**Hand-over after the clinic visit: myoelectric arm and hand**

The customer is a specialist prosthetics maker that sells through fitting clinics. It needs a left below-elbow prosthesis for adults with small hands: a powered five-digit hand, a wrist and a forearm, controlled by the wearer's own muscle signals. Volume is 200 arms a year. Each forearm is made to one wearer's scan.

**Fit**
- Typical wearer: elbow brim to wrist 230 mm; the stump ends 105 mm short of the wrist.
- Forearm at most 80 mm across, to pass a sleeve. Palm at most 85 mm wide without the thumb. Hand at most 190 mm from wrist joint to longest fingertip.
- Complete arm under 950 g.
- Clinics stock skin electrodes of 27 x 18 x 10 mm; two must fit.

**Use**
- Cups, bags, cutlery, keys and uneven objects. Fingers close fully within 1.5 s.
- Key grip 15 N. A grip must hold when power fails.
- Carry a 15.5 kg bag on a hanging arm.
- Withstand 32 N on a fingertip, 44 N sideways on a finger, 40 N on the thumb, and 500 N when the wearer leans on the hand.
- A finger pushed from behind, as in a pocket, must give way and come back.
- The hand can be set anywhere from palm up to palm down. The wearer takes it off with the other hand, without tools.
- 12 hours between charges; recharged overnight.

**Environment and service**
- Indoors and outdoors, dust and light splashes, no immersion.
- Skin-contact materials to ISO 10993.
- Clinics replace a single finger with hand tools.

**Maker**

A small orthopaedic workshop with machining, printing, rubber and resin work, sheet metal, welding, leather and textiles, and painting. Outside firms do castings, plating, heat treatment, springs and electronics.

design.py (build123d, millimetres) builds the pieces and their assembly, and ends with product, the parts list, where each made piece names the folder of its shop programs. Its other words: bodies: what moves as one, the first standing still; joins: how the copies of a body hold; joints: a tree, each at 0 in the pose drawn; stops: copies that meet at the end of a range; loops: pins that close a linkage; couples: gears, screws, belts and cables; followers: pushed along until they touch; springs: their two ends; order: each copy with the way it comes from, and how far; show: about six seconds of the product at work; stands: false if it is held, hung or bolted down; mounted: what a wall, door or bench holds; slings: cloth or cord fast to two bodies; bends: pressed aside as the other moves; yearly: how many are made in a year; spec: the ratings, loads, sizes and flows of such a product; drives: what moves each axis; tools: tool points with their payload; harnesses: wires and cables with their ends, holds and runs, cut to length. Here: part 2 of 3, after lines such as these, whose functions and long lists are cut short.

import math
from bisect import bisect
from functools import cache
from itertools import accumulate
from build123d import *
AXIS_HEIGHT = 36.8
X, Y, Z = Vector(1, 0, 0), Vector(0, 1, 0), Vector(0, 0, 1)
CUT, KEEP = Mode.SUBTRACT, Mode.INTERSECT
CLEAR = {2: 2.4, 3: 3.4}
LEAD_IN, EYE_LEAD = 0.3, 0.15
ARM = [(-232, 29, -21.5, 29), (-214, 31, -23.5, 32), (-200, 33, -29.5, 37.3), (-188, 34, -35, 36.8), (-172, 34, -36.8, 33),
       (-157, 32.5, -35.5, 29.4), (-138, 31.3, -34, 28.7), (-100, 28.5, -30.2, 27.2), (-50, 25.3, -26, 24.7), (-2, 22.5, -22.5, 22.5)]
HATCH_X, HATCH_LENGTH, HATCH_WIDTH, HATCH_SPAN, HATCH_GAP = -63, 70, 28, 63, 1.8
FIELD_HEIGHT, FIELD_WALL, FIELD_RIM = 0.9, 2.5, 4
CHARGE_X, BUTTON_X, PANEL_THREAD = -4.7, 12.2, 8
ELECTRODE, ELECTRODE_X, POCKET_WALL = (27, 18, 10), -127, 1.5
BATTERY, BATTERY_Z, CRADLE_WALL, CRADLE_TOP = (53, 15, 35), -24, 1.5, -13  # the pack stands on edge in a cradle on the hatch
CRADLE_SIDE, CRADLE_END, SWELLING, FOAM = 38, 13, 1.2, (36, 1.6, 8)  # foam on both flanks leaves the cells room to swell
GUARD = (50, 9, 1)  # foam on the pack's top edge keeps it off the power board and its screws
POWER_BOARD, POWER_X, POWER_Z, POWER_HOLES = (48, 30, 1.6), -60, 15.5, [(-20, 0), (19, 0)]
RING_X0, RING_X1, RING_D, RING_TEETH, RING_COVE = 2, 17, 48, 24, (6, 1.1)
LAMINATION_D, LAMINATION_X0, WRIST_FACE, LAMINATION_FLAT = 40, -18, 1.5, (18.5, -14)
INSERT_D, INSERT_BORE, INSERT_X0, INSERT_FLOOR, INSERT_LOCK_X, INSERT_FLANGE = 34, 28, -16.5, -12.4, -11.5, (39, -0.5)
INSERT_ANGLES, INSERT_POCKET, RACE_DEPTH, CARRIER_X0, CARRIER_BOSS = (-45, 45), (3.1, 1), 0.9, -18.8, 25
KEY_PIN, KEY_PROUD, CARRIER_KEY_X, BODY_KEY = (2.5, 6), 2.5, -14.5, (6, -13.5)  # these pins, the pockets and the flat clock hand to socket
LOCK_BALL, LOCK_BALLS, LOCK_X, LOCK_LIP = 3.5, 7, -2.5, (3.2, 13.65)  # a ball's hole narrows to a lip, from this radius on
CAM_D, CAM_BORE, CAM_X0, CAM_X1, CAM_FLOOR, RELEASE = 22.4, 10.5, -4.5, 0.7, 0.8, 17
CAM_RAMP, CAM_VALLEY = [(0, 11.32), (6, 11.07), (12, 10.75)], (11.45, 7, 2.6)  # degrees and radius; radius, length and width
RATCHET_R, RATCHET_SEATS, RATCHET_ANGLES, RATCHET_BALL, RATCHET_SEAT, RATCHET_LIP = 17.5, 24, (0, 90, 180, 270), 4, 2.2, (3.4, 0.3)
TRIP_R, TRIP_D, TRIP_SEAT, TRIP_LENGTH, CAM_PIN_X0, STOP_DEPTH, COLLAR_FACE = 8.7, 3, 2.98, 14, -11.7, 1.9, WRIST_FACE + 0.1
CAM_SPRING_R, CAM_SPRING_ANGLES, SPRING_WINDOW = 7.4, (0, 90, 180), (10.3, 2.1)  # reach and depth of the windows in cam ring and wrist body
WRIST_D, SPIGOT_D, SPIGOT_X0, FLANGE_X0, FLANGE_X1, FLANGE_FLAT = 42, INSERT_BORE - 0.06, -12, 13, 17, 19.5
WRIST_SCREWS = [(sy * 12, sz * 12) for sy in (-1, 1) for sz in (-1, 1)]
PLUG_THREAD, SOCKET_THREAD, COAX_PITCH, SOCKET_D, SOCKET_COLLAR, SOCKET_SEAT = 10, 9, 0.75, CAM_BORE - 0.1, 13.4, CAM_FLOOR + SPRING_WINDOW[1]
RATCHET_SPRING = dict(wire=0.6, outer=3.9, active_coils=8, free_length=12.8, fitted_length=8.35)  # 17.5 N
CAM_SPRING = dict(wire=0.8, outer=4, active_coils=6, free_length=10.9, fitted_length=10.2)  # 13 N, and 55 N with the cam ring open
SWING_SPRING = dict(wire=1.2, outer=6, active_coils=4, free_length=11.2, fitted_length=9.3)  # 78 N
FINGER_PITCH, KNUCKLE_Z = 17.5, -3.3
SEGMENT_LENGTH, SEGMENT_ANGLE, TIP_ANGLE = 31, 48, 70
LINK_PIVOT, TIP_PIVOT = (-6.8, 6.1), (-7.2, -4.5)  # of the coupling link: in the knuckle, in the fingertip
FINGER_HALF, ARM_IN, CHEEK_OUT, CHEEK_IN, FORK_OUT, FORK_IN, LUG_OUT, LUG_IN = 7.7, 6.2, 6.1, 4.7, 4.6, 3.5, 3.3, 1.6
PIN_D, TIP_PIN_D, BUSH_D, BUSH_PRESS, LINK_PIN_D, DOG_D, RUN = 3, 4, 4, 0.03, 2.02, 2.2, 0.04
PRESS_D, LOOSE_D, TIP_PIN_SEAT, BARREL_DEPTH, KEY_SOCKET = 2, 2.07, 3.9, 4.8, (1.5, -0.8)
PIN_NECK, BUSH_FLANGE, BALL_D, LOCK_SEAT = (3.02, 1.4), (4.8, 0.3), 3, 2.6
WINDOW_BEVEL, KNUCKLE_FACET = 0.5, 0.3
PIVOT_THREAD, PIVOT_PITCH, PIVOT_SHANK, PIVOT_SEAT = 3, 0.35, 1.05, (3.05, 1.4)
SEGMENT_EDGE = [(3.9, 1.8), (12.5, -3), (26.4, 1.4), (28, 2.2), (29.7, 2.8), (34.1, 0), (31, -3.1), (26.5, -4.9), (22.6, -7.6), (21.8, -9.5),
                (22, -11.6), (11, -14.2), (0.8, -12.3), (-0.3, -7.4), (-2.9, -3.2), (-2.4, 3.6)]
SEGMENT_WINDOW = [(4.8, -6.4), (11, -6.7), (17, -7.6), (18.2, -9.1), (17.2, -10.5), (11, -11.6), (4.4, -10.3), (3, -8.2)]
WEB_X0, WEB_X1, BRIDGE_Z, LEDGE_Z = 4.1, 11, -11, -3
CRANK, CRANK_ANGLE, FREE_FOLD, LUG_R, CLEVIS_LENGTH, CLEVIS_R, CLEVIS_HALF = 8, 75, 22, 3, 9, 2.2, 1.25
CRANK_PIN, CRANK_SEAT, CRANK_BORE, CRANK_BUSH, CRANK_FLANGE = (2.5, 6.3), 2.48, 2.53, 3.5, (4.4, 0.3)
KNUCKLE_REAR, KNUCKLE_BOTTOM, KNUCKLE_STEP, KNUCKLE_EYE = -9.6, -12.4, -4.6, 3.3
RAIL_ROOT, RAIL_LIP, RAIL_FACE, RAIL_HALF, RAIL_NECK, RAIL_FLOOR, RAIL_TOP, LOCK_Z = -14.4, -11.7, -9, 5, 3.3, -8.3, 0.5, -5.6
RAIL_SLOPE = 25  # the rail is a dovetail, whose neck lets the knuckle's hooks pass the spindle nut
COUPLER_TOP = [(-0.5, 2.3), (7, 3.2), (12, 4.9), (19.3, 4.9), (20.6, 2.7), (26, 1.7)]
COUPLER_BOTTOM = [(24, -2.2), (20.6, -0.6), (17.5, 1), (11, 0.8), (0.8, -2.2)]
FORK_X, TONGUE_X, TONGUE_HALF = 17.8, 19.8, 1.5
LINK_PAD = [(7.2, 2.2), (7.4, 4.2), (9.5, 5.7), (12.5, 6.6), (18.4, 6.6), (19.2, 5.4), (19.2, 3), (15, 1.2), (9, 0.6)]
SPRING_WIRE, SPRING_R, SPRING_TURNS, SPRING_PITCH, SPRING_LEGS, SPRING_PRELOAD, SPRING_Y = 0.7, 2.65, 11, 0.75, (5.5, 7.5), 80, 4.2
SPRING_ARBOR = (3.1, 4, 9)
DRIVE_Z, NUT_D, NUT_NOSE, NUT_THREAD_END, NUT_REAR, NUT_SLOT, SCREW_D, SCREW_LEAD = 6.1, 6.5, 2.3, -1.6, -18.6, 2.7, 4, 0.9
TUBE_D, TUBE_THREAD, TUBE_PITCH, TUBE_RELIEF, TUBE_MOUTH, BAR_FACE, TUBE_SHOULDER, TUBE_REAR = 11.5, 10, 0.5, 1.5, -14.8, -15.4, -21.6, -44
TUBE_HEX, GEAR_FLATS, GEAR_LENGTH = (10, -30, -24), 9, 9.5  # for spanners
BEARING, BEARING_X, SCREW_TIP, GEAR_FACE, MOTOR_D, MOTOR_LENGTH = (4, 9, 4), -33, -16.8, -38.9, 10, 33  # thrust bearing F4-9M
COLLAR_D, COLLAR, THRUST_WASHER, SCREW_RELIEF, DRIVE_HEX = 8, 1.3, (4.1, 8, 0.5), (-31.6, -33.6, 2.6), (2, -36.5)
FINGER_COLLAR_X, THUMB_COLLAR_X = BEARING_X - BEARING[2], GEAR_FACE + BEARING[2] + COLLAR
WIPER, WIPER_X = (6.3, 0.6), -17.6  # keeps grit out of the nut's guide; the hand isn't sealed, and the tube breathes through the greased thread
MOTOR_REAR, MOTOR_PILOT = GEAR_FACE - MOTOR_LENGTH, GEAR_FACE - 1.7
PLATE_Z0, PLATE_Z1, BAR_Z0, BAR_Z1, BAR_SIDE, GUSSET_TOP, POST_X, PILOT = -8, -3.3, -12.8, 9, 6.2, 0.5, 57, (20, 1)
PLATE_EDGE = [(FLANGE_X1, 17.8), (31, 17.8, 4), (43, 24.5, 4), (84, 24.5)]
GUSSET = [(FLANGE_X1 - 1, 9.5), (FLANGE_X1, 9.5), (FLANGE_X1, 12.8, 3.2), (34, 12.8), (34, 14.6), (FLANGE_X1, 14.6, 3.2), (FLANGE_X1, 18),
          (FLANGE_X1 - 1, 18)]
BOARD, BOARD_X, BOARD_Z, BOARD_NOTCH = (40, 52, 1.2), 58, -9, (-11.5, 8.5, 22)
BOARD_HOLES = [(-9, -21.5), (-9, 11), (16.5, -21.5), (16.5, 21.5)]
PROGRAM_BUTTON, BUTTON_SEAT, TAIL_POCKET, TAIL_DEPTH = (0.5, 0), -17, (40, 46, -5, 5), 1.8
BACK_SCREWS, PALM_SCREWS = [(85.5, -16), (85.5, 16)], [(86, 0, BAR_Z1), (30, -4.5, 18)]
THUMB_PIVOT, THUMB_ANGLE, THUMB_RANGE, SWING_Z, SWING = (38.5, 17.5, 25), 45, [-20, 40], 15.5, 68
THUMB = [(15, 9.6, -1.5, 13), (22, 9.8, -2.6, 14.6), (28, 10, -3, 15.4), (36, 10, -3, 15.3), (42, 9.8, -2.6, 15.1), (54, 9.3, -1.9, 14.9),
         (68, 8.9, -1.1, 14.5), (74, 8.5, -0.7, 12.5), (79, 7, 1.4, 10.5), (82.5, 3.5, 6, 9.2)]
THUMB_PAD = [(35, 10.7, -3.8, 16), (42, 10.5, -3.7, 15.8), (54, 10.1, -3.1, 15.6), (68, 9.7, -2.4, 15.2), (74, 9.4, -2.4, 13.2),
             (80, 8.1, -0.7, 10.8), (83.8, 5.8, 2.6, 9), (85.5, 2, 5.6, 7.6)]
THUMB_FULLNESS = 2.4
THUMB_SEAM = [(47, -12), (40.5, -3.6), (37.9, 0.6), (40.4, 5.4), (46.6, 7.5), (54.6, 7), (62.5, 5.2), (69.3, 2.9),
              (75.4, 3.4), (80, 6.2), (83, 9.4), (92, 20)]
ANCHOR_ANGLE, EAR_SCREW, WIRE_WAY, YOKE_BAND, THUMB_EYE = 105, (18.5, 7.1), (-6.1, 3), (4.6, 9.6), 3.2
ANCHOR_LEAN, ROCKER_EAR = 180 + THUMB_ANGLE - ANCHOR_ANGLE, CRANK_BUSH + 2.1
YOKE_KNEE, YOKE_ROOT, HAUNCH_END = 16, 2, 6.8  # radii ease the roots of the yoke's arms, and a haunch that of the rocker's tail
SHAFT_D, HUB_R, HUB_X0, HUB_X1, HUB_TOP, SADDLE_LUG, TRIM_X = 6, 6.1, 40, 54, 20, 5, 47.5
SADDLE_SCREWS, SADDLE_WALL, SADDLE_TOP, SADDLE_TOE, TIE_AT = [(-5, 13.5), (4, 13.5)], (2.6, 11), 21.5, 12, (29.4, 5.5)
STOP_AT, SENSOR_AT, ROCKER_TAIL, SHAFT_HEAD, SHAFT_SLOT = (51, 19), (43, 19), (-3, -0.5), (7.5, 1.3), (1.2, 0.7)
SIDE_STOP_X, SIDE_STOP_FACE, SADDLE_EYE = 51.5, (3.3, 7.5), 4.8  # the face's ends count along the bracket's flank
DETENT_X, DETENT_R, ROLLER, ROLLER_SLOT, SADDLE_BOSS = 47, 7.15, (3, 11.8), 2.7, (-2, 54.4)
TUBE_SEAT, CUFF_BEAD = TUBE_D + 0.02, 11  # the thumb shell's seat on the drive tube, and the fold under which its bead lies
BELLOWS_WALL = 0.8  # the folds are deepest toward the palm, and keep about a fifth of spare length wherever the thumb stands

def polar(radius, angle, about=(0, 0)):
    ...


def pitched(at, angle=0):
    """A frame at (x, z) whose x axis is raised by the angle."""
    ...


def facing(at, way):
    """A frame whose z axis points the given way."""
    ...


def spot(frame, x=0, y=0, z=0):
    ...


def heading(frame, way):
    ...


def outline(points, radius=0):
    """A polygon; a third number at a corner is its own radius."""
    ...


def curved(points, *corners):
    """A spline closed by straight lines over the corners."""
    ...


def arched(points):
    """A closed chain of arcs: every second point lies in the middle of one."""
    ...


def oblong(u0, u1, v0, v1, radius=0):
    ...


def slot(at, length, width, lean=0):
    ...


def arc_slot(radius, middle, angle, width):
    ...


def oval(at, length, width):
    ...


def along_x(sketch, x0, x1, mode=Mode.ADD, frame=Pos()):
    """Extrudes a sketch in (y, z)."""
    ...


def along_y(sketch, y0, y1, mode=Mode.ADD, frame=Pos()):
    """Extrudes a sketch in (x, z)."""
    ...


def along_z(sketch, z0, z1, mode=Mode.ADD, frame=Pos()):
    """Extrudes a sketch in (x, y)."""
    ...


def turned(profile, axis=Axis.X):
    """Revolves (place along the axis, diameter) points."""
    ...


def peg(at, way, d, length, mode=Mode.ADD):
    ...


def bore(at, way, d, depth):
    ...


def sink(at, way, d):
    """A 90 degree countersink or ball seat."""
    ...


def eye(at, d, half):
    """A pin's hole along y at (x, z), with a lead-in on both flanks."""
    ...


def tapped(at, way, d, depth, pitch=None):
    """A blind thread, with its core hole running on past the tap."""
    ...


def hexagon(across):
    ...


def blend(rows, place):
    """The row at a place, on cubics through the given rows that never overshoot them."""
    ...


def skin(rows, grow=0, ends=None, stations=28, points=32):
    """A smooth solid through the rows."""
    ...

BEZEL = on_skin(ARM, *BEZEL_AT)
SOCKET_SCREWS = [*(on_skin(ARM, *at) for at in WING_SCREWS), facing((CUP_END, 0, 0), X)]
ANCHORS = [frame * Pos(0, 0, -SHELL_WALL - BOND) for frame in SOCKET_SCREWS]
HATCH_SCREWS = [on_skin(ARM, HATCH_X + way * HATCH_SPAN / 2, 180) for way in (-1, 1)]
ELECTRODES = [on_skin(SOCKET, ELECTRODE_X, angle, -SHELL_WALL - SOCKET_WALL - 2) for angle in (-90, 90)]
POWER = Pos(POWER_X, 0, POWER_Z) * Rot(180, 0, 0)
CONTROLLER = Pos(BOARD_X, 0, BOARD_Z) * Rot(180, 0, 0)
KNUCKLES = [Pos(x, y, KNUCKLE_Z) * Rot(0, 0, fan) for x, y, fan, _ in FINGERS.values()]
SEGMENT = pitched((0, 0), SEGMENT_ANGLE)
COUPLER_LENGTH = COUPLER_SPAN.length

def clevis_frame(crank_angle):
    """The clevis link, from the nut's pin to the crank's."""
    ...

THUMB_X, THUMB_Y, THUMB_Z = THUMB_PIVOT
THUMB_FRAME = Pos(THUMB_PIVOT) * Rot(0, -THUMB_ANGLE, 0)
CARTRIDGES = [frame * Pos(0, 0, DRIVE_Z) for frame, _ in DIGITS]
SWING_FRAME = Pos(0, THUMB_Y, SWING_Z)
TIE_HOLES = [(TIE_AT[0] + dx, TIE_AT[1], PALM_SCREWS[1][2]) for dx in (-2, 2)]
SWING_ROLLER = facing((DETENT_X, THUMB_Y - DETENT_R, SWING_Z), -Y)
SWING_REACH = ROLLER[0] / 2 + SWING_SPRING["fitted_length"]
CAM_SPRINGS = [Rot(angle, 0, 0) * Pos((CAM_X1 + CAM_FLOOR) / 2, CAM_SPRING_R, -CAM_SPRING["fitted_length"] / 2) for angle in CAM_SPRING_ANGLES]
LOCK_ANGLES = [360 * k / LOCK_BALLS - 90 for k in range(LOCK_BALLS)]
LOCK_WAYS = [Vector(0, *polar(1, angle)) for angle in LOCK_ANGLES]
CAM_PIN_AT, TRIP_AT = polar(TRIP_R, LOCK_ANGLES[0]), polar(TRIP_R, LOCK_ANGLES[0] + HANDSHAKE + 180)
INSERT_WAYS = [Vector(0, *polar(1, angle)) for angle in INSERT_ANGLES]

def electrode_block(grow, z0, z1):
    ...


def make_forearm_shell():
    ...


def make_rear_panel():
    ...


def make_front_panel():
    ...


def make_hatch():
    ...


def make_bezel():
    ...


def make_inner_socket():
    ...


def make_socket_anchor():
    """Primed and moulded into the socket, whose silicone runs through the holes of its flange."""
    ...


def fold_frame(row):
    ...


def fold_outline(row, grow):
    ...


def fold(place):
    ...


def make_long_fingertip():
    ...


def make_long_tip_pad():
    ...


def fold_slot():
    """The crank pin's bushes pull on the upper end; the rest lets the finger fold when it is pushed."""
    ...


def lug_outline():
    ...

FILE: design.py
def make_first_segment():
    with BuildPart() as segment:
        along_y(arched(SEGMENT_EDGE), -FINGER_HALF, FINGER_HALF)
        along_y(arched(SEGMENT_WINDOW), -10, 10, CUT)
        chamfer([edge for flank in segment.faces().filter_by(Axis.Y) for edge in flank.inner_wires()[0].edges()], WINDOW_BEVEL)
        along_z(oblong(-10, WEB_X0, -ARM_IN, ARM_IN), BRIDGE_Z + 0.8, 10, CUT)
        along_z(oblong(WEB_X1, 40, -ARM_IN, ARM_IN), BRIDGE_Z, 10, CUT)
        along_y(lug_outline(), -LUG_OUT, LUG_OUT)
        along_z(oblong(0, 15, -LUG_IN, LUG_IN), LEDGE_Z, 10, CUT)
        for way in (-1, 1):  # seat of the return spring's leg, and room for the knuckle's eyes
            along_z(oblong(0, 15, way * LUG_OUT, way * ARM_IN), LEDGE_Z, 10, CUT)
        along_y(fold_slot(), -LUG_OUT, LUG_OUT, CUT)
        for x in (0, SEGMENT_LENGTH):
            eye((x, 0), PIN_D, FINGER_HALF)
    return segment.part


def link_pad_form():
    with BuildPart() as form:
        along_y(outline(LINK_PAD, 0.8), -ARM_IN + 0.3, ARM_IN - 0.3)
        along_x(oblong(-ARM_IN + 0.3, ARM_IN - 0.3, -5, 6.6, 2), 0, 30, KEEP)
        for x in (11.5, 13.5, 15.5, 17.5):
            bore((x, -10, min(6.7, 3 + 0.3 * x)), Y, 0.9, 20)
        for way in (-1, 1):
            for z in (1.5, 2.6, 3.7):
                bore((8, way * (ARM_IN - 0.25), z), (8, 0, 1), 0.7, 8)
    return form.part


def link_pad_room():
    with BuildPart() as room:
        along_y(outline([*COUPLER_TOP, (26, -4), (COUPLER_TOP[0][0], -4)]), -FORK_OUT, FORK_OUT)
        along_y(outline([(0, -4), (0, 8), (11, 8), (11, 5.3), (15, 5.3), (16, 4.5), (16, -4)]), -FORK_IN, FORK_IN)
    return room.part


def make_link_pad():
    with BuildPart() as pad:
        add(link_pad_form())
        add(link_pad_room(), mode=CUT)
    return pad.part


# Thumb

def thumb_skin(rows):
    return skin([(*row, THUMB_FULLNESS, THUMB_FULLNESS) for row in rows], points=24)


def make_thumb_shell():
    """The grip passes from the shell into the drive tube, on a reamed seat; the motor hangs free in its bore."""
    (wire_y, wire_z), bead = WIRE_WAY, fold(CUFF_BEAD)
    with BuildPart() as shell:
        add(thumb_skin(THUMB))
        along_z(fold_outline(bead, -BELLOWS_WALL - 0.4), -1.2, 0, frame=THUMB_FRAME.inverse() * fold_frame(bead))  # holds the cuff up
        along_z(oblong(0, -TUBE_SHOULDER, -FINGER_HALF, FINGER_HALF), -10, 20, CUT)
        bore((0, 0, DRIVE_Z), X, TUBE_SEAT, 2 - TUBE_REAR)
        bore((0, 0, DRIVE_Z), X, MOTOR_D + 1, 0.2 - MOTOR_REAR)
        along_x(slot((wire_y / 2, (wire_z + DRIVE_Z) / 2), 9.8, 3.2, 27), 0, 3 - MOTOR_REAR, CUT)  # way for the motor's leads
        along_x(slot((-1, DRIVE_Z - 0.5), 11, 3.4, 27), -MOTOR_REAR - 1, 5 - MOTOR_REAR, CUT)
        for way in (-1, 1):
            head = spot(pitched(EAR_SCREW), y=way * (FINGER_HALF + 1.6))
            bore(head, Y * -way, CLEAR[2], 3)
            bore(head, Y * way, 4.5, 3)
            sink(head, Y * -way, 4.5)
    return shell.part


def thumb_pad_side():
    return curved(THUMB_SEAM, (120, THUMB_SEAM[-1][1]), (120, -30), (THUMB_SEAM[0][0], -30))


def thumb_pad_form():
    with BuildPart() as form:
        add(thumb_skin(THUMB_PAD))
        for k in range(6):
            x = 67.5 + 2.5 * k
            bore((x, -12, blend(THUMB_PAD, x)[2]), Y, 1.1, 24)
    return form.part


def make_thumb_pad():
    with BuildPart() as pad:
        add(thumb_pad_form())
        along_y(thumb_pad_side(), -15, 15, KEEP)
        add(thumb_skin(THUMB), mode=CUT)
    return pad.part


def make_thumb_yoke():
    low, high = YOKE_BAND
    with BuildPart() as yoke:
        arm = outline([(TUBE_SHOULDER, low), (BAR_FACE, low, YOKE_KNEE), polar(THUMB_EYE, 242), polar(THUMB_EYE, 62), (BAR_FACE + 3, high, 3),
                       (TUBE_SHOULDER, high)])
        along_y(arm + oval((0, 0), 2 * THUMB_EYE, 2 * THUMB_EYE), -FINGER_HALF, FINGER_HALF)
        along_z(oblong(BAR_FACE, 10, -ARM_IN, ARM_IN, YOKE_ROOT), -10, 15, CUT)
        peg((TUBE_SHOULDER, 0, DRIVE_Z), X, TUBE_D + 0.3, BAR_FACE - TUBE_SHOULDER)
        bore((TUBE_SHOULDER, 0, DRIVE_Z), X, TUBE_THREAD, 10)
        eye((0, 0), PIN_D, FINGER_HALF)
        bore((-EAR_SCREW[0], -10, EAR_SCREW[1]), Y, 2, 20)
        bore(spot(clevis_frame(ANCHOR_ANGLE), y=-10), Y, CLEAR[2], 20)
    return yoke.part


def make_thumb_rocker():
    anchor = polar(CRANK, ANCHOR_LEAN)
    with BuildPart() as rocker:
        crank = slot(polar(CRANK / 2, ANCHOR_LEAN), CRANK + ROCKER_EAR, ROCKER_EAR, ANCHOR_LEAN)
        tail = oblong(0, TRIM_X - THUMB_X + 3, *ROCKER_TAIL, 0.5)
        haunch = outline([(0, ROCKER_TAIL[1]), (HAUNCH_END, ROCKER_TAIL[1]), (0, THUMB_EYE + 0.8)])
        along_y(oval((0, 0), 2 * THUMB_EYE, 2 * THUMB_EYE) + crank + tail + haunch, -LUG_OUT, LUG_OUT)
        along_z(oblong(-10, 5, -LUG_IN, LUG_IN), THUMB_EYE + 0.3, 15, CUT)
        eye((0, 0), PIN_D, LUG_OUT)
        bore(spot(pitched(anchor), y=-LUG_OUT), Y, CRANK_BUSH, 2 * LUG_OUT)
        bore((TRIM_X - THUMB_X, 0, 1), -Z, CLEAR[2] + 0.2, 6)
    return rocker.part


def make_swing_bracket():
    with BuildPart() as bracket:
        cheek = outline([(HUB_X0, SWING_Z), (HUB_X1, SWING_Z), (HUB_X1, HUB_TOP + 2, 1), polar(THUMB_EYE, 68, (THUMB_X, THUMB_Z)),
                         (THUMB_X, THUMB_Z - THUMB_EYE), (HUB_X0, THUMB_Z - THUMB_EYE, 1.3)])
        along_y(cheek + oval((THUMB_X, THUMB_Z), 2 * THUMB_EYE, 2 * THUMB_EYE), THUMB_Y - HUB_R, THUMB_Y + HUB_R)
        peg(spot(SWING_FRAME, HUB_X0), X, 2 * HUB_R, HUB_X1 - HUB_X0)
        along_z(oblong(20, 60, THUMB_Y - LUG_OUT - 0.1, THUMB_Y + LUG_OUT + 0.1), HUB_TOP, 40, CUT)
        for angle in (180, 180 + SWING):
            bore(spot(SWING_FRAME, HUB_X0, *polar(DETENT_R, angle)), X, ROLLER[0], 20)
        bore(spot(SWING_FRAME, HUB_X0), X, SHAFT_D, 20)
        sink(spot(SWING_FRAME, HUB_X1), -X, SHAFT_D + 2 * LEAD_IN)
        bore((THUMB_X, 0, THUMB_Z), Y, PIN_D, 30)
        for way in (-1, 1):
            sink((THUMB_X, THUMB_Y + way * HUB_R, THUMB_Z), Y * -way, PIN_D + 2 * EYE_LEAD)
        bore((TRIM_X, THUMB_Y, HUB_TOP), -Z, 2.1, HUB_TOP - SWING_Z)
        bore(spot(pitched(SENSOR_AT), y=THUMB_Y - HUB_R), Y, 3.1, 1.1)
    return bracket.part


def make_swing_shaft():
    """Its head and slot bring the cross hole under the trim screw."""
    x0, x1, d = HUB_X0 - SADDLE_LUG, HUB_X1 + SADDLE_LUG + 0.1, SHAFT_D - RUN
    head, end = SHAFT_HEAD[0], x1 + SHAFT_HEAD[1]
    with BuildPart() as shaft:
        turned([(x0, 0), (x0, d - 1), (x0 + 1, d), (x1, d), (x1, head), (end - LEAD_IN, head), (end, head - 2 * LEAD_IN), (end, 0)])
        along_z(oblong(end - SHAFT_SLOT[1], end, -SHAFT_SLOT[0] / 2, SHAFT_SLOT[0] / 2), -5, 5, CUT)
        bore((TRIM_X, 0, -5), Z, 2, 10)
    return shaft.part


def make_thumb_saddle():
    (y0, y1), x0, x1, cover_screw = SADDLE_WALL, HUB_X0 - SADDLE_LUG, HUB_X1 + SADDLE_LUG, PALM_SCREWS[1]
    lug = slot((-4.5, 0), 9 + 2 * SADDLE_EYE, 2 * SADDLE_EYE)
    with BuildPart() as saddle:
        along_z(outline([(FLANGE_X1, -9), (34, -9, 3), (34, 8), (FLANGE_X1, 8)]), BAR_Z1, cover_screw[2])
        along_z(oblong(30, POST_X + 3.5, -3.5, 8, 2), BAR_Z1, SADDLE_TOE)
        along_z(oblong(33, x1, y0, y1), BAR_Z1, SADDLE_TOP)
        along_z(oblong(33, SADDLE_BOSS[1], SADDLE_BOSS[0], y0), BAR_Z1, SADDLE_TOP)
        along_x(lug, x0, HUB_X0 - 0.1, frame=SWING_FRAME)
        along_x(lug, HUB_X1 + 0.1, x1, frame=SWING_FRAME)
        heel, tip = (polar(reach, 90 - SWING, polar(HUB_R, -SWING)) for reach in SIDE_STOP_FACE)
        wall, sole = y1 - THUMB_Y, BAR_Z1 - SWING_Z
        side_stop = outline([(wall, sole), (tip[0] + 1.5, sole), tip, (*heel, 1.3), (SADDLE_EYE, 0), (wall, 0)])
        along_x(side_stop, SIDE_STOP_X, x1, frame=SWING_FRAME)
        bay = THUMB_Y + HUB_R + 1.4
        along_z(outline([(HUB_X0, y1), (HUB_X1 + 0.1, y1), (HUB_X1 + 0.1, bay, 1.3), (HUB_X0, bay)]), 0, SADDLE_TOP, CUT)
        for x in (HUB_X0 + 1.25, HUB_X1 - 1.25):  # corner reliefs for the bracket
            along_z(slot((x, y1 + 1), 5, 2.7, 90), 0, SADDLE_TOP, CUT)
        bore(spot(SWING_FRAME, x0), X, SHAFT_D, 30)
        sink(spot(SWING_FRAME, x1), -X, SHAFT_D + 2 * LEAD_IN)
        bore(spot(SWING_ROLLER, z=SWING_REACH), Y, SWING_SPRING["outer"] + 0.2, 15)
        along_y(slot((DETENT_X, SWING_Z), ROLLER[1] + 0.2, ROLLER[0] + 0.1), y1 - ROLLER_SLOT, y1, CUT)
        bore(spot(pitched(STOP_AT), y=y1), -Y, 3, 15)
        bore(spot(pitched(SENSOR_AT), y=y1), -Y, 3.1, 15)
        bore((POST_X, 0, BAR_Z1), Z, CLEAR[2], 5)
        bore(cover_screw, -Z, 2, 10)
        for at in TIE_HOLES:
            bore(at, -Z, CLEAR[2], 10)
        for y, z in SADDLE_SCREWS:
            tapped((FLANGE_X1, y, z), X, 3, 7)
    return saddle.part

# Finger mechanism

def rail_outline(play, root):
    """The guide that a knuckle slides onto from the palm side"""
    middle, slope = (RAIL_NECK + RAIL_HALF) / 2, math.tan(math.radians(RAIL_SLOPE))
    lip = [(RAIL_LIP + (y - middle) * slope, y, 1.3) for y in (RAIL_NECK + play, RAIL_HALF + play)]
    half = [*root, *lip, (RAIL_FACE + play, RAIL_HALF + play, 1.3)]
    return outline(half + [(x, -y, *r) for x, y, *r in half[::-1]])


def make_knuckle():
    boss, hollow, hook_end = oval(LINK_PIVOT, 8.8, 8.8), (-1.4, 4.4), RAIL_ROOT + 0.8
    with BuildPart() as knuckle:
        root = outline([(KNUCKLE_REAR, LINK_PIVOT[1]), (KNUCKLE_REAR, KNUCKLE_BOTTOM), (-2, KNUCKLE_BOTTOM, 15), (3.3, -11.5, 0.5), (2.2, -9, 3),
                        (2.2, 0), (0, 0), hollow, LINK_PIVOT]) - oval(hollow, 2.7, 2.7)
        along_y(root + boss + oval((0, 0), 2 * KNUCKLE_EYE, 2 * KNUCKLE_EYE), -FINGER_HALF, FINGER_HALF)
        along_x(oblong(-FINGER_HALF, FINGER_HALF, KNUCKLE_BOTTOM, 20, 3), KNUCKLE_REAR, 10, KEEP)
        recess = outline([(KNUCKLE_STEP, 7), (KNUCKLE_STEP, -7.4, 1.3), (0.5, -7.4, 1), (3.2, -13), (10, -13), (10, 7)]) - boss
        along_y(recess, -10, -CHEEK_OUT, CUT)
        along_y(recess, CHEEK_OUT, 10, CUT)
        along_z(oblong(KNUCKLE_REAR, 10, -CHEEK_IN, CHEEK_IN), LEDGE_Z, 15, CUT)
        hooks = outline([(KNUCKLE_REAR, -FINGER_HALF), (hook_end, -FINGER_HALF, 2.5), (hook_end, FINGER_HALF, 2.5), (KNUCKLE_REAR, FINGER_HALF)])
        along_z(hooks, RAIL_FLOOR, RAIL_TOP)
        along_z(rail_outline(0.1, [(RAIL_ROOT, RAIL_NECK + 0.1)]), KNUCKLE_BOTTOM, RAIL_TOP + 0.3, CUT)
        bore((0, -10, 0), Y, BUSH_D, 20)
        bore(spot(pitched(LINK_PIVOT), y=-10), Y, PIVOT_THREAD, 20)
        for way in (-1, 1):
            along_y(oblong(KNUCKLE_REAR + 0.4, 0, -7.4, 1.7, 1.3), way * FINGER_HALF - KNUCKLE_FACET, way * FINGER_HALF + KNUCKLE_FACET, CUT)
            bore((0, way * CHEEK_OUT, 0), Y * -way, BUSH_FLANGE[0] + 0.1, BUSH_FLANGE[1])
            bore(spot(pitched(LINK_PIVOT), y=way * FINGER_HALF), Y * -way, *PIVOT_SEAT)
        bore((RAIL_FACE, 0, LOCK_Z), X, 3, 15)
        bore((RAIL_FACE, 0, LOCK_Z), X, BALL_D + 0.1, BALL_D + 0.4)
    return knuckle.part


def make_coupling_link():
    with BuildPart() as link:
        bar = outline([*COUPLER_TOP, (COUPLER_LENGTH, 2.4), (COUPLER_LENGTH, -2.4), *COUPLER_BOTTOM])
        along_y(bar + oval((0, 0), 4.8, 4.8) + oval((COUPLER_LENGTH, 0), 6, 6), -FORK_OUT, FORK_OUT)
        along_z(oblong(-10, FORK_X, -FORK_IN, FORK_IN), -10, 10, CUT)
        for way in (-1, 1):
            along_z(oblong(TONGUE_X, 40, way * TONGUE_HALF, way * 10), -10, 10, CUT)
        eye((0, 0), DOG_D, FORK_OUT)
        eye((COUPLER_LENGTH, 0), TIP_PIN_D, TONGUE_HALF)
    return link.part


def barrel_pin(d, length, thread, neck=None):
    root = [(0, neck[0]), (-neck[1], neck[0]), (-neck[1], d - RUN)] if neck else [(0, d - RUN)]
    turned([(0.6, 0), (0.6, 4.8), (0.4, 5.2), (0, 5.2), *root, (LEAD_IN - length, d - RUN), (-length, d - RUN - 0.2), (-length, 0)], Axis.Z)
    tapped((0, 0, -length), Z, thread, BARREL_DEPTH)


def make_pivot_pin():
    """Its neck is pressed into one arm, so that the plain head needs no holding while the screw is tightened."""
    with BuildPart() as pin:
        barrel_pin(PIN_D, 2 * FINGER_HALF, 2, PIN_NECK)
    return pin.part


def make_tip_pin():
    with BuildPart() as pin:
        barrel_pin(TIP_PIN_D, 2 * (ARM_IN - 1), 2.5)
        along_z(hexagon(KEY_SOCKET[0]), KEY_SOCKET[1], 1, CUT)
    return pin.part


def make_pivot_screw():
    """The plain shank takes the link's load; the cheek leaves room for four turns of thread, which only keep the screw in."""
    shoulder, tip, dog = CHEEK_IN - FINGER_HALF, FORK_IN - FINGER_HALF, DOG_D - RUN
    with BuildPart() as screw:
        turned([(0.7, 0), (0.7, 4.6), (0.3, 5.4), (0, 5.4), (0, PIVOT_THREAD), (shoulder + 0.2, PIVOT_THREAD), (shoulder, dog),
                (tip + 0.15, dog), (tip, dog - 0.3), (tip, 0)], Axis.Z)
        along_z(hexagon(KEY_SOCKET[0]), KEY_SOCKET[1], 1, CUT)
    return screw.part


def return_spring_path():
    """Rear leg, coils and front leg about the knuckle pin"""
    width = (SPRING_TURNS + SEGMENT_ANGLE / 360) * SPRING_PITCH
    coil = Plane((0, SPRING_Y, 0), x_dir=-Z, z_dir=-Y) * Edge.make_helix(SPRING_PITCH, width, SPRING_R)
    return [Edge.make_line(coil @ 0 - X * SPRING_LEGS[0], coil @ 0), coil, Edge.make_line(coil @ 1, coil @ 1 + heading(SEGMENT, X) * SPRING_LEGS[1])]


def make_return_spring():
    rear, coil, front = return_spring_path()
    count = 2 * SPRING_TURNS
    path = Wire([rear, *(coil.trim(k / count, (k + 1) / count) for k in range(count)), front])
    with BuildPart() as spring:
        sweep(Plane(rear @ 0, z_dir=rear % 0) * oval((0, 0), SPRING_WIRE, SPRING_WIRE), path)
    return spring.part


# Drive cartridge

def make_clevis_link():
    with BuildPart() as link:
        far = CLEVIS_LENGTH
        along_y(slot((far / 2, 0), far + 2 * CLEVIS_R, 2 * CLEVIS_R), -CLEVIS_HALF, CLEVIS_HALF)  # straight edges for the vise
        eye((0, 0), LOOSE_D, CLEVIS_HALF)
        eye((far, 0), CRANK_SEAT, CLEVIS_HALF)
    return link.part


def make_crank_bush():
    """The crank pin rocks in a pair of these, with 28 MPa at a full grip; their flanges centre the link, and with it the pin."""
    outer, (flange, thick) = CRANK_BUSH - RUN, CRANK_FLANGE
    with BuildPart() as bush:
        turned([(LUG_IN - thick, CRANK_BORE), (LUG_IN - thick, flange), (LUG_IN, flange), (LUG_IN, outer), (LUG_OUT - 0.1, outer),
                (LUG_OUT, outer - 0.2), (LUG_OUT, CRANK_BORE)], Axis.Z)
    return bush.part


def make_spindle_nut():
    d = NUT_D - RUN
    with BuildPart() as nut:
        turned([(NUT_REAR, 0), (NUT_REAR, d - 0.6), (NUT_REAR + 0.6, d), (NUT_NOSE - 0.7, d), (NUT_NOSE, d - 1.4), (NUT_NOSE, 0)])
        tapped((NUT_REAR, 0, 0), X, SCREW_D, NUT_THREAD_END - NUT_REAR, SCREW_LEAD)
        along_z(oblong(-CLEVIS_R - 0.4, 5, -NUT_SLOT / 2, NUT_SLOT / 2), -5, 5, CUT)
        bore((0, -5, 0), Y, PRESS_D, 10)
    return nut.part


def lead_screw(collar_x):
    (relief_x0, relief_x1, neck), end = SCREW_RELIEF, GEAR_FACE + 0.2
    seat = [(relief_x1, SCREW_D), (collar_x, SCREW_D)] if collar_x == FINGER_COLLAR_X else []
    with BuildPart() as screw:
        turned([(SCREW_TIP, 0), (SCREW_TIP, SCREW_D - 1), (SCREW_TIP - 0.5, SCREW_D), (relief_x0, SCREW_D), (relief_x0, neck), (relief_x1, neck),
                *seat, (collar_x, COLLAR_D), (collar_x - COLLAR, COLLAR_D), (collar_x - COLLAR, SCREW_D), (end, SCREW_D), (end, 0)])
        along_x(hexagon(DRIVE_HEX[0]), end, DRIVE_HEX[1], CUT)
    return screw.part


def make_finger_lead_screw():
    return lead_screw(FINGER_COLLAR_X)


def make_thumb_lead_screw():
    return lead_screw(THUMB_COLLAR_X)


def make_drive_tube():
    mouth, groove, core = TUBE_MOUTH, WIPER[0] + 2 * WIPER[1], TUBE_THREAD - TUBE_PITCH
    with BuildPart() as tube:
        turned([(mouth, NUT_D + 0.6), (mouth, TUBE_THREAD - 0.8), (mouth - 0.4, TUBE_THREAD), (TUBE_SHOULDER + TUBE_RELIEF, TUBE_THREAD),
                (TUBE_SHOULDER + TUBE_RELIEF, 9.2), (TUBE_SHOULDER, 9.2), (TUBE_SHOULDER, TUBE_D), (TUBE_REAR + LEAD_IN, TUBE_D),
                (TUBE_REAR, TUBE_D - 2 * LEAD_IN), (TUBE_REAR, TUBE_THREAD), (GEAR_FACE - 0.9, TUBE_THREAD), (GEAR_FACE - 0.9, core),
                (GEAR_FACE, core), (GEAR_FACE, BEARING[1]), (BEARING_X, BEARING[1]), (BEARING_X, NUT_D),
                (WIPER_X - 0.4, NUT_D), (WIPER_X - 0.4, groove), (WIPER_X + 0.4, groove), (WIPER_X + 0.4, NUT_D), (mouth - LEAD_IN, NUT_D)])
        along_x(oval((0, 0), 2 * TUBE_D, 2 * TUBE_D) - hexagon(TUBE_HEX[0]), *TUBE_HEX[1:], CUT)
    return tube.part


def sleeve(inner, outer, z0, z1):
    with BuildPart() as ring:
        turned([(z0, inner), (z0, outer), (z1, outer), (z1, inner)], Axis.Z)
    return ring.part


def make_knuckle_bush():
    inner, outer, length, (flange, thick) = PIN_D + BUSH_PRESS, BUSH_D + BUSH_PRESS, CHEEK_OUT - CHEEK_IN, BUSH_FLANGE
    with BuildPart() as bush:
        turned([(0, inner), (0, outer - 0.2), (EYE_LEAD, outer), (length - thick, outer), (length - thick, flange), (length, flange),
                (length, inner)], Axis.Z)
    return bush.part


# Chassis and wrist

def bar_outline(front, step=FINGER_HALF):
    """The knuckle bar in plan: each finger has faces square to its own axis."""
    outer, inner = KNUCKLES[:2]
    half = [spot(inner, front, -FINGER_HALF), spot(inner, front, step), spot(outer, front, step - 16.7), spot(outer, front, BAR_SIDE),
            spot(outer, TUBE_SHOULDER, BAR_SIDE), spot(outer, TUBE_SHOULDER, -BAR_SIDE), spot(inner, TUBE_SHOULDER, 8.8),
            spot(inner, TUBE_SHOULDER, -FINGER_HALF)]
    return outline([(p.X, p.Y) for p in half] + [(p.X, -p.Y) for p in half[::-1]])


def make_chassis():
    with BuildPart() as chassis:
        peg((FLANGE_X0, 0, 0), X, WRIST_D, FLANGE_X1 - FLANGE_X0)
        along_x(oblong(-30, 30, -FLANGE_FLAT, FLANGE_FLAT), FLANGE_X0, FLANGE_X1, KEEP)
        along_z(outline(PLATE_EDGE + [(x, -y, *r) for x, y, *r in PLATE_EDGE[::-1]]), PLATE_Z0, PLATE_Z1)
        along_z(outline([(FLANGE_X1, -10, 3.2), (29.5, -10, 3.2), (29.5, 10, 3.2), (FLANGE_X1, 10, 3.2)]), PLATE_Z0, GUSSET_TOP, CUT)
        along_z(oblong(36, POST_X, -2, 2, 1.5), PLATE_Z1, GUSSET_TOP)
        along_z(oblong(POST_X - 4, POST_X + 4, -2, 2, 1.5), PLATE_Z1, BAR_Z1)
        for way in (-1, 1):
            along_z(outline([(x, way * y, *r) for x, y, *r in GUSSET]), PLATE_Z1, GUSSET_TOP)
            along_z(oblong(55, 70, way * 7, way * 18, 3.2), PLATE_Z0, PLATE_Z1, CUT)
        along_z(bar_outline(BAR_FACE, FINGER_HALF - 1), PLATE_Z1, BAR_Z1)
        along_z(bar_outline(RAIL_ROOT), BAR_Z0, KNUCKLE_Z + RAIL_TOP)
        along_z(bar_outline(KNUCKLE_REAR - 0.8), BAR_Z0, KNUCKLE_Z + RAIL_FLOOR)
        for frame in KNUCKLES:
            rail = rail_outline(0, [(RAIL_ROOT - 1, 5), (RAIL_ROOT, 5), (RAIL_ROOT, RAIL_NECK, 1.3)])
            along_z(rail, BAR_Z0 - KNUCKLE_Z, RAIL_TOP, frame=frame)
            sink(spot(frame, RAIL_FACE, 0, LOCK_Z), heading(frame, -X), LOCK_SEAT)
            bore(spot(frame, BAR_FACE + 1, 0, DRIVE_Z), heading(frame, -X), TUBE_THREAD, 8)
        for frame, way in ((CARTRIDGES[0], 1), (CARTRIDGES[3], -1)):
            corner = outline([(0, BAR_SIDE), (way * BAR_SIDE, BAR_SIDE, 6), (way * BAR_SIDE, 0), (way * 9, 0), (way * 9, 9), (0, 9)])
            along_x(corner, TUBE_SHOULDER - 1, BAR_FACE + 1, CUT, frame)
        along_z(oblong(*TAIL_POCKET, 1.6), PLATE_Z0, PLATE_Z0 + TAIL_DEPTH, CUT)  # for the solder tails of the supply socket
        for x, y in BOARD_HOLES:
            peg(spot(CONTROLLER, x, y), Z, 4.6, PLATE_Z0 - BOARD_Z)
            bore(spot(CONTROLLER, x, y), Z, 2, PLATE_Z1 - BOARD_Z)
        for x, y in BACK_SCREWS:
            tapped((x, y, BAR_Z0), Z, 2, 5.2)
        tapped(PALM_SCREWS[0], -Z, 2, 5.2)
        tapped((POST_X, 0, BAR_Z1), -Z, 2, 6)
        bore((FLANGE_X0, 0, 0), X, PILOT[0], PILOT[1] + 0.2)
        bore((FLANGE_X0, 0, 0), X, 12, FLANGE_X1 - FLANGE_X0)
        for y, z in WRIST_SCREWS:
            bore((FLANGE_X0, y, z), X, 3, FLANGE_X1 - FLANGE_X0)
        bore((FLANGE_X0, *BODY_KEY), X, KEY_PIN[0] + 0.2, FLANGE_X1 - FLANGE_X0)
        for y, z in SADDLE_SCREWS:
            bore((FLANGE_X0, y, z), X, CLEAR[3], FLANGE_X1 - FLANGE_X0)
            sink((FLANGE_X0, y, z), X, 6.9)
    return chassis.part


def spring_windows(reach, radius=0):
    half = CAM_SPRING["fitted_length"] / 2
    return oblong(-reach, reach, -half, half, radius) + oblong(-half, half, 0, reach, radius)


def make_wrist_body():
    face, pilot, seat, (lip, lip_r), hole = COLLAR_FACE, PILOT[0] - RUN, CAM_D + 0.1, LOCK_LIP, LOCK_BALL + 0.1
    with BuildPart() as pocket:  # drilled from the far side; the lip that the drill's cone leaves keeps the ball in when the hand is off
        turned([(-15, 0), (-15, hole), (lip_r, hole), (lip_r + 0.3 * (hole - lip), lip), (15, lip), (15, 0)], Axis.Z)
    with BuildPart() as body:
        turned([(SPIGOT_X0, seat + 0.6), (SPIGOT_X0, SPIGOT_D - 1.2), (SPIGOT_X0 + 0.6, SPIGOT_D), (face, SPIGOT_D), (face, WRIST_D + 1.2),
                (RING_X0 + 1.3, WRIST_D + 1.2), (RING_X0 + 1.3, WRIST_D), (FLANGE_X0 - 0.5, WRIST_D), (FLANGE_X0, WRIST_D - 1),
                (FLANGE_X0, pilot), (FLANGE_X0 + PILOT[1] - LEAD_IN, pilot), (FLANGE_X0 + PILOT[1], pilot - 2 * LEAD_IN),
                (FLANGE_X0 + PILOT[1], SOCKET_THREAD), (SOCKET_SEAT, SOCKET_THREAD), (SOCKET_SEAT, SOCKET_D + 0.2), (CAM_FLOOR, SOCKET_D + 0.2),
                (CAM_FLOOR, seat), (SPIGOT_X0 + LEAD_IN, seat)])
        add([facing(X * LOCK_X, way) * pocket.part for way in LOCK_WAYS], mode=CUT)
        for angle in RATCHET_ANGLES:  # filled from the chassis side; the lip keeps the ball in when the hand is off
            bore((face, *polar(RATCHET_R, angle)), X, RATCHET_LIP[0], 15)
            bore((face + RATCHET_LIP[1], *polar(RATCHET_R, angle)), X, RATCHET_BALL + 0.1, 15)
        along_x(spring_windows(SPRING_WINDOW[0], 1.3), CAM_FLOOR, SOCKET_SEAT, CUT)
        along_x(arc_slot(TRIP_R, LOCK_ANGLES[0], 2 * RELEASE - 1, TRIP_D + 0.2), CAM_FLOOR, CAM_FLOOR + STOP_DEPTH, CUT)
        bore((FLANGE_X0, *BODY_KEY), -X, KEY_PIN[0], KEY_PIN[1] - KEY_PROUD)
        for y, z in WRIST_SCREWS:
            bore((face, y, z), X, CLEAR[3], 15)
            bore((FLANGE_X0 - 4, y, z), -X, 5.8, 10)
    return body.part


def cam_star():
    """A lobe under each lock ball, and valleys between them; grinding takes off the points."""
    lobe = [*((-turn, r) for turn, r in CAM_RAMP[:0:-1]), *CAM_RAMP, (180 / LOCK_BALLS, CAM_RAMP[-1][1])]
    valleys = [slot(polar(CAM_VALLEY[0], angle + 180), *CAM_VALLEY[1:], angle + 90) for angle in LOCK_ANGLES]
    return arched([polar(r, angle + turn) for angle in LOCK_ANGLES for turn, r in lobe]) - valleys


def make_cam_ring():
    """Its lobes hold the lock balls out. It is open only while the hand is twisted against the trip pin, with 1.2 N m;
    let go, its springs wedge the balls into the race, which draws the hand home against the ratchet."""
    with BuildPart() as ring:
        turned([(CAM_X0, CAM_BORE), (CAM_X0, CAM_D - 0.6), (CAM_X0 + LEAD_IN, CAM_D), (CAM_X1 - 0.4, CAM_D), (CAM_X1, CAM_D - 0.8),
                (CAM_X1, CAM_BORE)])
        along_x(cam_star(), CAM_X0, CAM_X1, KEEP)
        along_x(spring_windows(CAM_D), CAM_X1 - SPRING_WINDOW[1], CAM_X1, CUT)
        bore((CAM_X0, *CAM_PIN_AT), X, TRIP_D, 10)
    return ring.part


def make_coupling_insert():
    outer, flank = INSERT_D - RUN, (CAM_D + LOCK_BALL - INSERT_BORE) / 2 + LOCK_BALL / math.sqrt(2) + RUN
    (flange, shoulder), eased, race = INSERT_FLANGE, INSERT_D - 0.5, INSERT_BORE + 2 * RACE_DEPTH  # eased where the plug carrier swells it
    notch = KEY_PIN[0] / 2 + 0.1
    with BuildPart() as insert:
        turned([(INSERT_X0, INSERT_BORE), (INSERT_X0, eased - 1.2), (INSERT_X0 + 0.6, eased), (INSERT_LOCK_X + 2, eased),
                (INSERT_LOCK_X + 2.5, outer), (shoulder, outer), (shoulder, flange), (WRIST_FACE, flange),
                (WRIST_FACE, INSERT_BORE + 0.8), (WRIST_FACE - 0.4, INSERT_BORE), (LOCK_X + flank, INSERT_BORE),
                (LOCK_X + flank - RACE_DEPTH, race), (LOCK_X - flank + RACE_DEPTH, race), (LOCK_X - flank, INSERT_BORE)])
        for k in range(RATCHET_SEATS):
            sink((WRIST_FACE, *polar(RATCHET_R, 360 * k / RATCHET_SEATS)), -X, RATCHET_SEAT)
        for way in INSERT_WAYS:
            bore(X * INSERT_LOCK_X + way * INSERT_D / 2, -way, *INSERT_POCKET)
        along_x(oblong(-notch, notch, 0, INSERT_D), INSERT_X0, CARRIER_KEY_X + 1.5, CUT)
    return insert.part


def coil_spring(sizes):
    return sleeve(sizes["outer"] - 2 * sizes["wire"], sizes["outer"], 0, sizes["fitted_length"])


def make_plug_carrier():
    tight = INSERT_BORE + 0.05
    with BuildPart() as carrier:
        turned([(CARRIER_X0, PLUG_THREAD), (CARRIER_X0, CARRIER_BOSS), (INSERT_X0, CARRIER_BOSS), (INSERT_X0, tight),
                (INSERT_FLOOR - LEAD_IN, tight), (INSERT_FLOOR, tight - 2 * LEAD_IN), (INSERT_FLOOR, PLUG_THREAD)])
        bore((CARRIER_X0, *TRIP_AT), X, TRIP_SEAT, 10)
        bore((CARRIER_KEY_X, 0, INSERT_BORE / 2 + KEY_PROUD), -Z, *KEY_PIN)
    return carrier.part


def make_lamination_ring():
    x0, collar, lip, recess, floor = LAMINATION_X0, ARM[-1][0], INSERT_BORE - 2, INSERT_FLANGE[0] + 0.3, INSERT_FLANGE[1] - 0.1
    with BuildPart() as ring:
        keys = [(x + dx, LAMINATION_D - dd) for x in (-16.5, -7.5) for dx, dd in ((0, 0), (0, 1.2), (2, 1.2), (2, 0))]  # resin keys
        turned([(x0, lip), (x0, LAMINATION_D - 1), (x0 + 0.5, LAMINATION_D), *keys, (collar, LAMINATION_D), (collar, 45),
                (WRIST_FACE - 0.5, 45), (WRIST_FACE, 44), (WRIST_FACE, recess), (floor, recess), (floor, INSERT_D + 0.6),
                (floor - LEAD_IN, INSERT_D), (INSERT_X0, INSERT_D), (INSERT_X0, lip)])
        for way in INSERT_WAYS:
            bore((INSERT_LOCK_X, 0, 0), way, 3, 25)
        along_x(oblong(-10, 10, LAMINATION_FLAT[0], LAMINATION_D), x0, LAMINATION_FLAT[1], CUT)
    return ring.part


def make_program_key():
    with BuildPart() as key:
        turned([(-6.4, 0), (-6.4, 9.4), (-5.9, 10.2), (0, 10.4), (0, 13.5), (0.8, 13.5), (0.8, 8.6), (-4.9, 8.2), (-4.9, 3.4),
                (4.65, 2.8), (4.65, 0)], Axis.Z)
    return key.part


def controller_outline():
    x, y, (notch_x0, notch_x1, notch_y) = BOARD[0] / 2, BOARD[1] / 2, BOARD_NOTCH
    return [(-x, -y, 1), (x, -y, 1), (x, y, 1), (notch_x1, y, 1), (notch_x1, notch_y, 1), (notch_x0, notch_y, 1), (notch_x0, y, 1), (-x, y, 1)]


def power_outline():
    x, y = POWER_BOARD[0] / 2, POWER_BOARD[1] / 2
    return [(-x, -y, 2), (x, -y, 2), (x, y, 2), (-x, y, 2)]


def bare_board(corners, thickness, holes):
    with BuildPart() as board:
        along_z(outline(corners), 0, thickness)
        for x, y in holes:
            bore((x, y, 0), Z, 2.2, thickness)
    return board.part


def make_controller_board():
    return bare_board(controller_outline(), BOARD[2], BOARD_HOLES)


def make_power_board():
    return bare_board(power_outline(), POWER_BOARD[2], POWER_HOLES)


# Bought parts

def screw(head, d, length):
    """A screw with its origin under the head; countersunk and set screws have it on top."""
    cap, low = {2: 3.8, 2.5: 4.5, 3: 5.5, 4: 7}[d], 0.5 if d == 2 else 0.6
    heads = {"cap": [(d, cap - 0.2 * d), (0.9 * d, cap), (0, cap), (0, d)],
             "button": [(0.55 * d, 0.9 * d), (0.36 * d, 1.5 * d), (0.08 * d, 1.9 * d), (0, 1.9 * d), (0, d)],
             "low": [(low, 2 * d - 0.4), (low - 0.2, 2 * d), (0, 2 * d), (0, d)], "sunk": [(0, 2.24 * d), (-0.62 * d, d)], "set": [(0, d)]}
    top, key = heads[head][0][0], {"cap": 0.77, "button": 0.67}.get(head, 0.5) * d
    with BuildPart() as part:
        turned([(top, 0), *heads[head], (0.12 * d - length, d), (-length, 0.76 * d), (-length, 0)], Axis.Z)
        along_z(hexagon(key), top - 0.45 * d, top, CUT)
    return part.part


def hex_nut(d, across, height):
    with BuildPart() as nut:
        along_z(hexagon(across), 0, height)
        bore((0, 0, 0), Z, d, height)
    return nut.part


def dowel(d, length, edge=None):
    edge = edge or 0.1 * d
    with BuildPart() as pin:
        turned([(0, 0), (0, d - 2 * edge), (edge, d), (length - edge, d), (length, d - 2 * edge), (length, 0)], Axis.Z)
    return pin.part


def needle_roller(d, length):
    with BuildPart() as roller:
        revolve(slot((0, 0), length, d) & oblong(-length, length, 0, d), Axis.X)
    return roller.part


def steel_ball(d):
    with BuildPart() as ball:
        Sphere(d / 2)
    return ball.part


def o_ring(inner, cord):
    with BuildPart() as ring:
        Torus((inner + cord) / 2, cord / 2)
    return ring.part


def make_gearmotor():
    pilot, body, gearhead, encoder = TUBE_THREAD - TUBE_PITCH - RUN, MOTOR_D - 0.1, GEAR_FACE - GEAR_LENGTH, MOTOR_REAR + 2.5
    with BuildPart() as motor:
        turned([(GEAR_FACE - 2, 0), (GEAR_FACE - 2, 3.05), (GEAR_FACE, 3.05), (GEAR_FACE, pilot), (MOTOR_PILOT, pilot), (MOTOR_PILOT, TUBE_THREAD),
                (TUBE_REAR - 0.8, TUBE_THREAD), (TUBE_REAR - 0.8, body), (gearhead + 0.3, body), (gearhead, body - 0.6), (gearhead - 0.3, body),
                (encoder, body), (encoder, body - 0.4), (MOTOR_REAR, body - 0.4), (MOTOR_REAR, 0)])
        for way in (-1, 1):
            along_x(oblong(way * GEAR_FLATS / 2, way * MOTOR_D, -5, 5), gearhead, TUBE_REAR - 0.8, CUT)
    return motor.part


def make_gear_shaft():
    with BuildPart() as shaft:
        peg((GEAR_FACE, 0, 0), -X, 3, 1.95)
        along_x(hexagon(DRIVE_HEX[0] - RUN), GEAR_FACE, DRIVE_HEX[1] - 0.4)
    return shaft.part


def make_coaxial_plug():
    with BuildPart() as plug:
        bands = [(x + dx, 6 - dd) for x in (-8, -4, 0) for dx, dd in ((0, 0), (0.2, 0.3), (0.4, 0))]
        turned([(CARRIER_X0, 0), (CARRIER_X0, PLUG_THREAD), (INSERT_FLOOR, PLUG_THREAD), (INSERT_FLOOR, 6), *bands, (4, 6), (5, 4), (5, 0)])
        along_x(hexagon(12), CARRIER_X0 - 2.5, CARRIER_X0)
    return plug.part


def make_coaxial_socket():
    """Tightened on its shoulder, it leaves the cam ring 0.2 of float."""
    collar, mouth = CAM_X0 - 0.1, SPIGOT_X0 + 0.2
    with BuildPart() as socket:
        turned([(5.5, 0), (5.5, 6.05), (mouth + 1.6, 6.05), (mouth, 8), (mouth, SOCKET_COLLAR), (collar, SOCKET_COLLAR), (collar, SOCKET_D),
                (SOCKET_SEAT, SOCKET_D), (SOCKET_SEAT, SOCKET_THREAD), (FLANGE_X0 - 3, SOCKET_THREAD), (FLANGE_X0 - 3, 0)])
        along_x(oblong(-10, 10, -0.8, 0.8), mouth, mouth + 0.8, CUT)
    return socket.part


def make_electrode():
    with BuildPart() as electrode:
        add(electrode_block(0, 0.6, ELECTRODE[2]))
        for x in (-8.5, 0, 8.5):
            along_z(oblong(x - 2, x + 2, -6, 6, 1), 0, 0.6)
    return electrode.part


def make_battery():
    length, width, height = BATTERY
    with BuildPart() as pack:
        along_x(oblong(-width / 2, width / 2, 0, height, 3), -length / 2, length / 2)
    return pack.part


def make_battery_foam():
    length, thick, height = FOAM
    with BuildPart() as foam:
        along_y(oblong(-length / 2, length / 2, -height, 0), -thick, 0)
    return foam.part


def make_battery_guard():
    length, width, thick = GUARD
    with BuildPart() as guard:
        along_z(oblong(-length / 2, length / 2, -width / 2, width / 2), 0, thick)
    return guard.part


def make_charge_contact():
    with BuildPart() as contact:
        turned([(0.7, 0), (0.6, 1.4), (0.2, 2), (0.2, 6), (0.8, 7), (0.8, 9), (0.5, 9.6), (0, 9.6), (0, PANEL_THREAD), (-6, PANEL_THREAD), (-6, 0)], Axis.Z)
    return contact.part


def make_power_button():
    with BuildPart() as button:
        turned([(1.5, 0), (1.5, 6.8), (1, 7.6), (0.3, 7.6), (0.3, 8.6), (1.2, 9), (1.2, 11), (0.6, 12), (0, 12), (0, PANEL_THREAD),
                (-9, PANEL_THREAD), (-9, 0)], Axis.Z)
    return button.part


if __name__ == "__main__":
    UP = Pos(0, 0, AXIS_HEIGHT)
    FLIP = Rot(180, 0, 0)
    ALONG = Rot(0, 90, 0)

    def flank(at, y):
        """On a flank at (x, z), z pointing away from the middle."""
        return facing((at[0], y, at[1]), Y * y)

    ball, lock_ball, ratchet_ball = steel_ball(BALL_D), steel_ball(LOCK_BALL), steel_ball(RATCHET_BALL)
    ratchet_spring, cam_spring, key_pin = coil_spring(RATCHET_SPRING), coil_spring(CAM_SPRING), dowel(KEY_PIN[0] + 0.04, KEY_PIN[1])
    tube, finger_lead_screw, spindle_nut, clevis = make_drive_tube(), make_finger_lead_screw(), make_spindle_nut(), make_clevis_link()
    gearmotor, gear_shaft, wiper, link_pin = make_gearmotor(), make_gear_shaft(), o_ring(*WIPER), dowel(LINK_PIN_D, 6)
    crank_pin, crank_bush = dowel(*CRANK_PIN, EYE_LEAD), make_crank_bush()
    arbor = sleeve(*SPRING_ARBOR[:2], -SPRING_ARBOR[2] / 2, SPRING_ARBOR[2] / 2)
    fixed_race, turning_race = sleeve(BEARING[0] + 0.2, BEARING[1], 0, 1.2), sleeve(BEARING[0], BEARING[1] - 0.2, 1.25, BEARING[2])
    thrust_washer = sleeve(*THRUST_WASHER[:2], 0, THRUST_WASHER[2])
    shoulders, gear_faces = ([f * facing((x, 0, 0), way) for f in CARTRIDGES] for x, way in ((BEARING_X, -X), (GEAR_FACE, X)))
    knuckle, segment, coupler, link_pad, return_spring = make_knuckle(), make_first_segment(), make_coupling_link(), make_link_pad(), make_return_spring()
    pivot_pin, tip_pin, pivot_screw, bush = make_pivot_pin(), make_tip_pin(), make_pivot_screw(), make_knuckle_bush()
    pin_screw, tip_screw, lock_screw, insert_screw = screw("low", 2, 4), screw("low", 2.5, 4), screw("set", 3, 8), screw("set", 3, 4)

    board_screw, cover_screw, wrist_screw, saddle_screw = screw("cap", 2, 5), screw("low", 2, 6), screw("cap", 3, 8), screw("sunk", 3, 10)
    ear_screw, hatch_screw, socket_screw, anchor = screw("sunk", 2, 4), screw("sunk", 2, 6), screw("button", 3, 4), make_socket_anchor()
    insert, panel_nut = sleeve(2, 3, -3, 0), hex_nut(PANEL_THREAD, 10, 2)
    long_tip, long_pad = make_long_fingertip(), make_long_tip_pad()
    middle_joint, origin = polar(SEGMENT_LENGTH, SEGMENT_ANGLE), (0, 0)
    pivots = [(f, origin, -1) for f in KNUCKLES] + [(f, middle_joint, 1) for f in KNUCKLES] + [(THUMB_FRAME, origin, 1)]

    assembly = Compound(children=[
        UP * make_forearm_shell(),  # Forearm shell-1
        UP * make_rear_panel(),  # Rear panel-1
        UP * make_front_panel(),  # Front panel-1
        UP * make_hatch(),  # Hatch-1
        *[UP * f * Pos(0, 0, 2) * hatch_screw for f in HATCH_SCREWS],  # Hatch screw
        *[UP * f * Pos(0, 0, -0.2) * insert for f in HATCH_SCREWS],  # Threaded insert
        *[UP * POWER * Pos(x, y) * insert for x, y in POWER_HOLES],  # Threaded insert
        UP * make_inner_socket(),  # Inner socket-1
        *[UP * f * Pos(0, 0, -0.2) * socket_screw for f in SOCKET_SCREWS],  # Socket screw
        *[UP * f * anchor for f in ANCHORS],  # Socket anchor
        *[UP * f * make_electrode() for f in ELECTRODES],  # Electrode
        UP * make_bezel(),  # Bezel-1
        UP * BEZEL * Pos(CHARGE_X, 0, FIELD_HEIGHT) * make_charge_contact(),  # Charge contact-1
        UP * BEZEL * Pos(BUTTON_X, 0, FIELD_HEIGHT) * make_power_button(),  # Power button-1
        *[UP * BEZEL * Pos(x, 0, FIELD_HEIGHT - FIELD_WALL) * FLIP * panel_nut for x in (CHARGE_X, BUTTON_X)],  # Panel nut
        UP * Pos(HATCH_X, 0, BATTERY_Z) * make_battery(),  # Battery-1
        *[UP * Pos(HATCH_X, 0, CRADLE_TOP) * Rot(0, 0, a) * Pos(0, BATTERY[1] / 2 + SWELLING) * make_battery_foam() for a in (0, 180)],  # Battery foam
        UP * Pos(HATCH_X, 0, BATTERY_Z + BATTERY[2]) * make_battery_guard(),  # Battery guard-1
        UP * POWER * make_power_board(),  # Power board-1
        UP * make_lamination_ring(),  # Lamination ring-1
        UP * make_coupling_insert(),  # Coupling insert-1
        *[UP * facing(X * INSERT_LOCK_X + way * LAMINATION_D / 2, way) * insert_screw for way in INSERT_WAYS],  # Insert screw
        UP * facing((CARRIER_X0, *TRIP_AT), X) * dowel(TRIP_D, TRIP_LENGTH),  # Trip pin-1
        UP * facing((CARRIER_KEY_X, 0, INSERT_BORE / 2 + KEY_PROUD), -Z) * key_pin,  # Key pin-1
        UP * facing((FLANGE_X0 + KEY_PROUD, *BODY_KEY), -X) * key_pin,  # Key pin-2
        UP * make_plug_carrier(),  # Plug carrier-1
        UP * make_coaxial_plug(),  # Coaxial plug-1
        UP * make_wrist_body(),  # Wrist body-1
        UP * make_cam_ring(),  # Cam ring-1
        UP * facing((CAM_PIN_X0, *CAM_PIN_AT), X) * dowel(TRIP_D + 0.04, TRIP_LENGTH),  # Cam pin-1
        *[UP * Pos(X * LOCK_X + way * (CAM_D + LOCK_BALL + RUN / 2) / 2) * lock_ball for way in LOCK_WAYS],  # Lock ball
        *[UP * f * cam_spring for f in CAM_SPRINGS],  # Cam spring
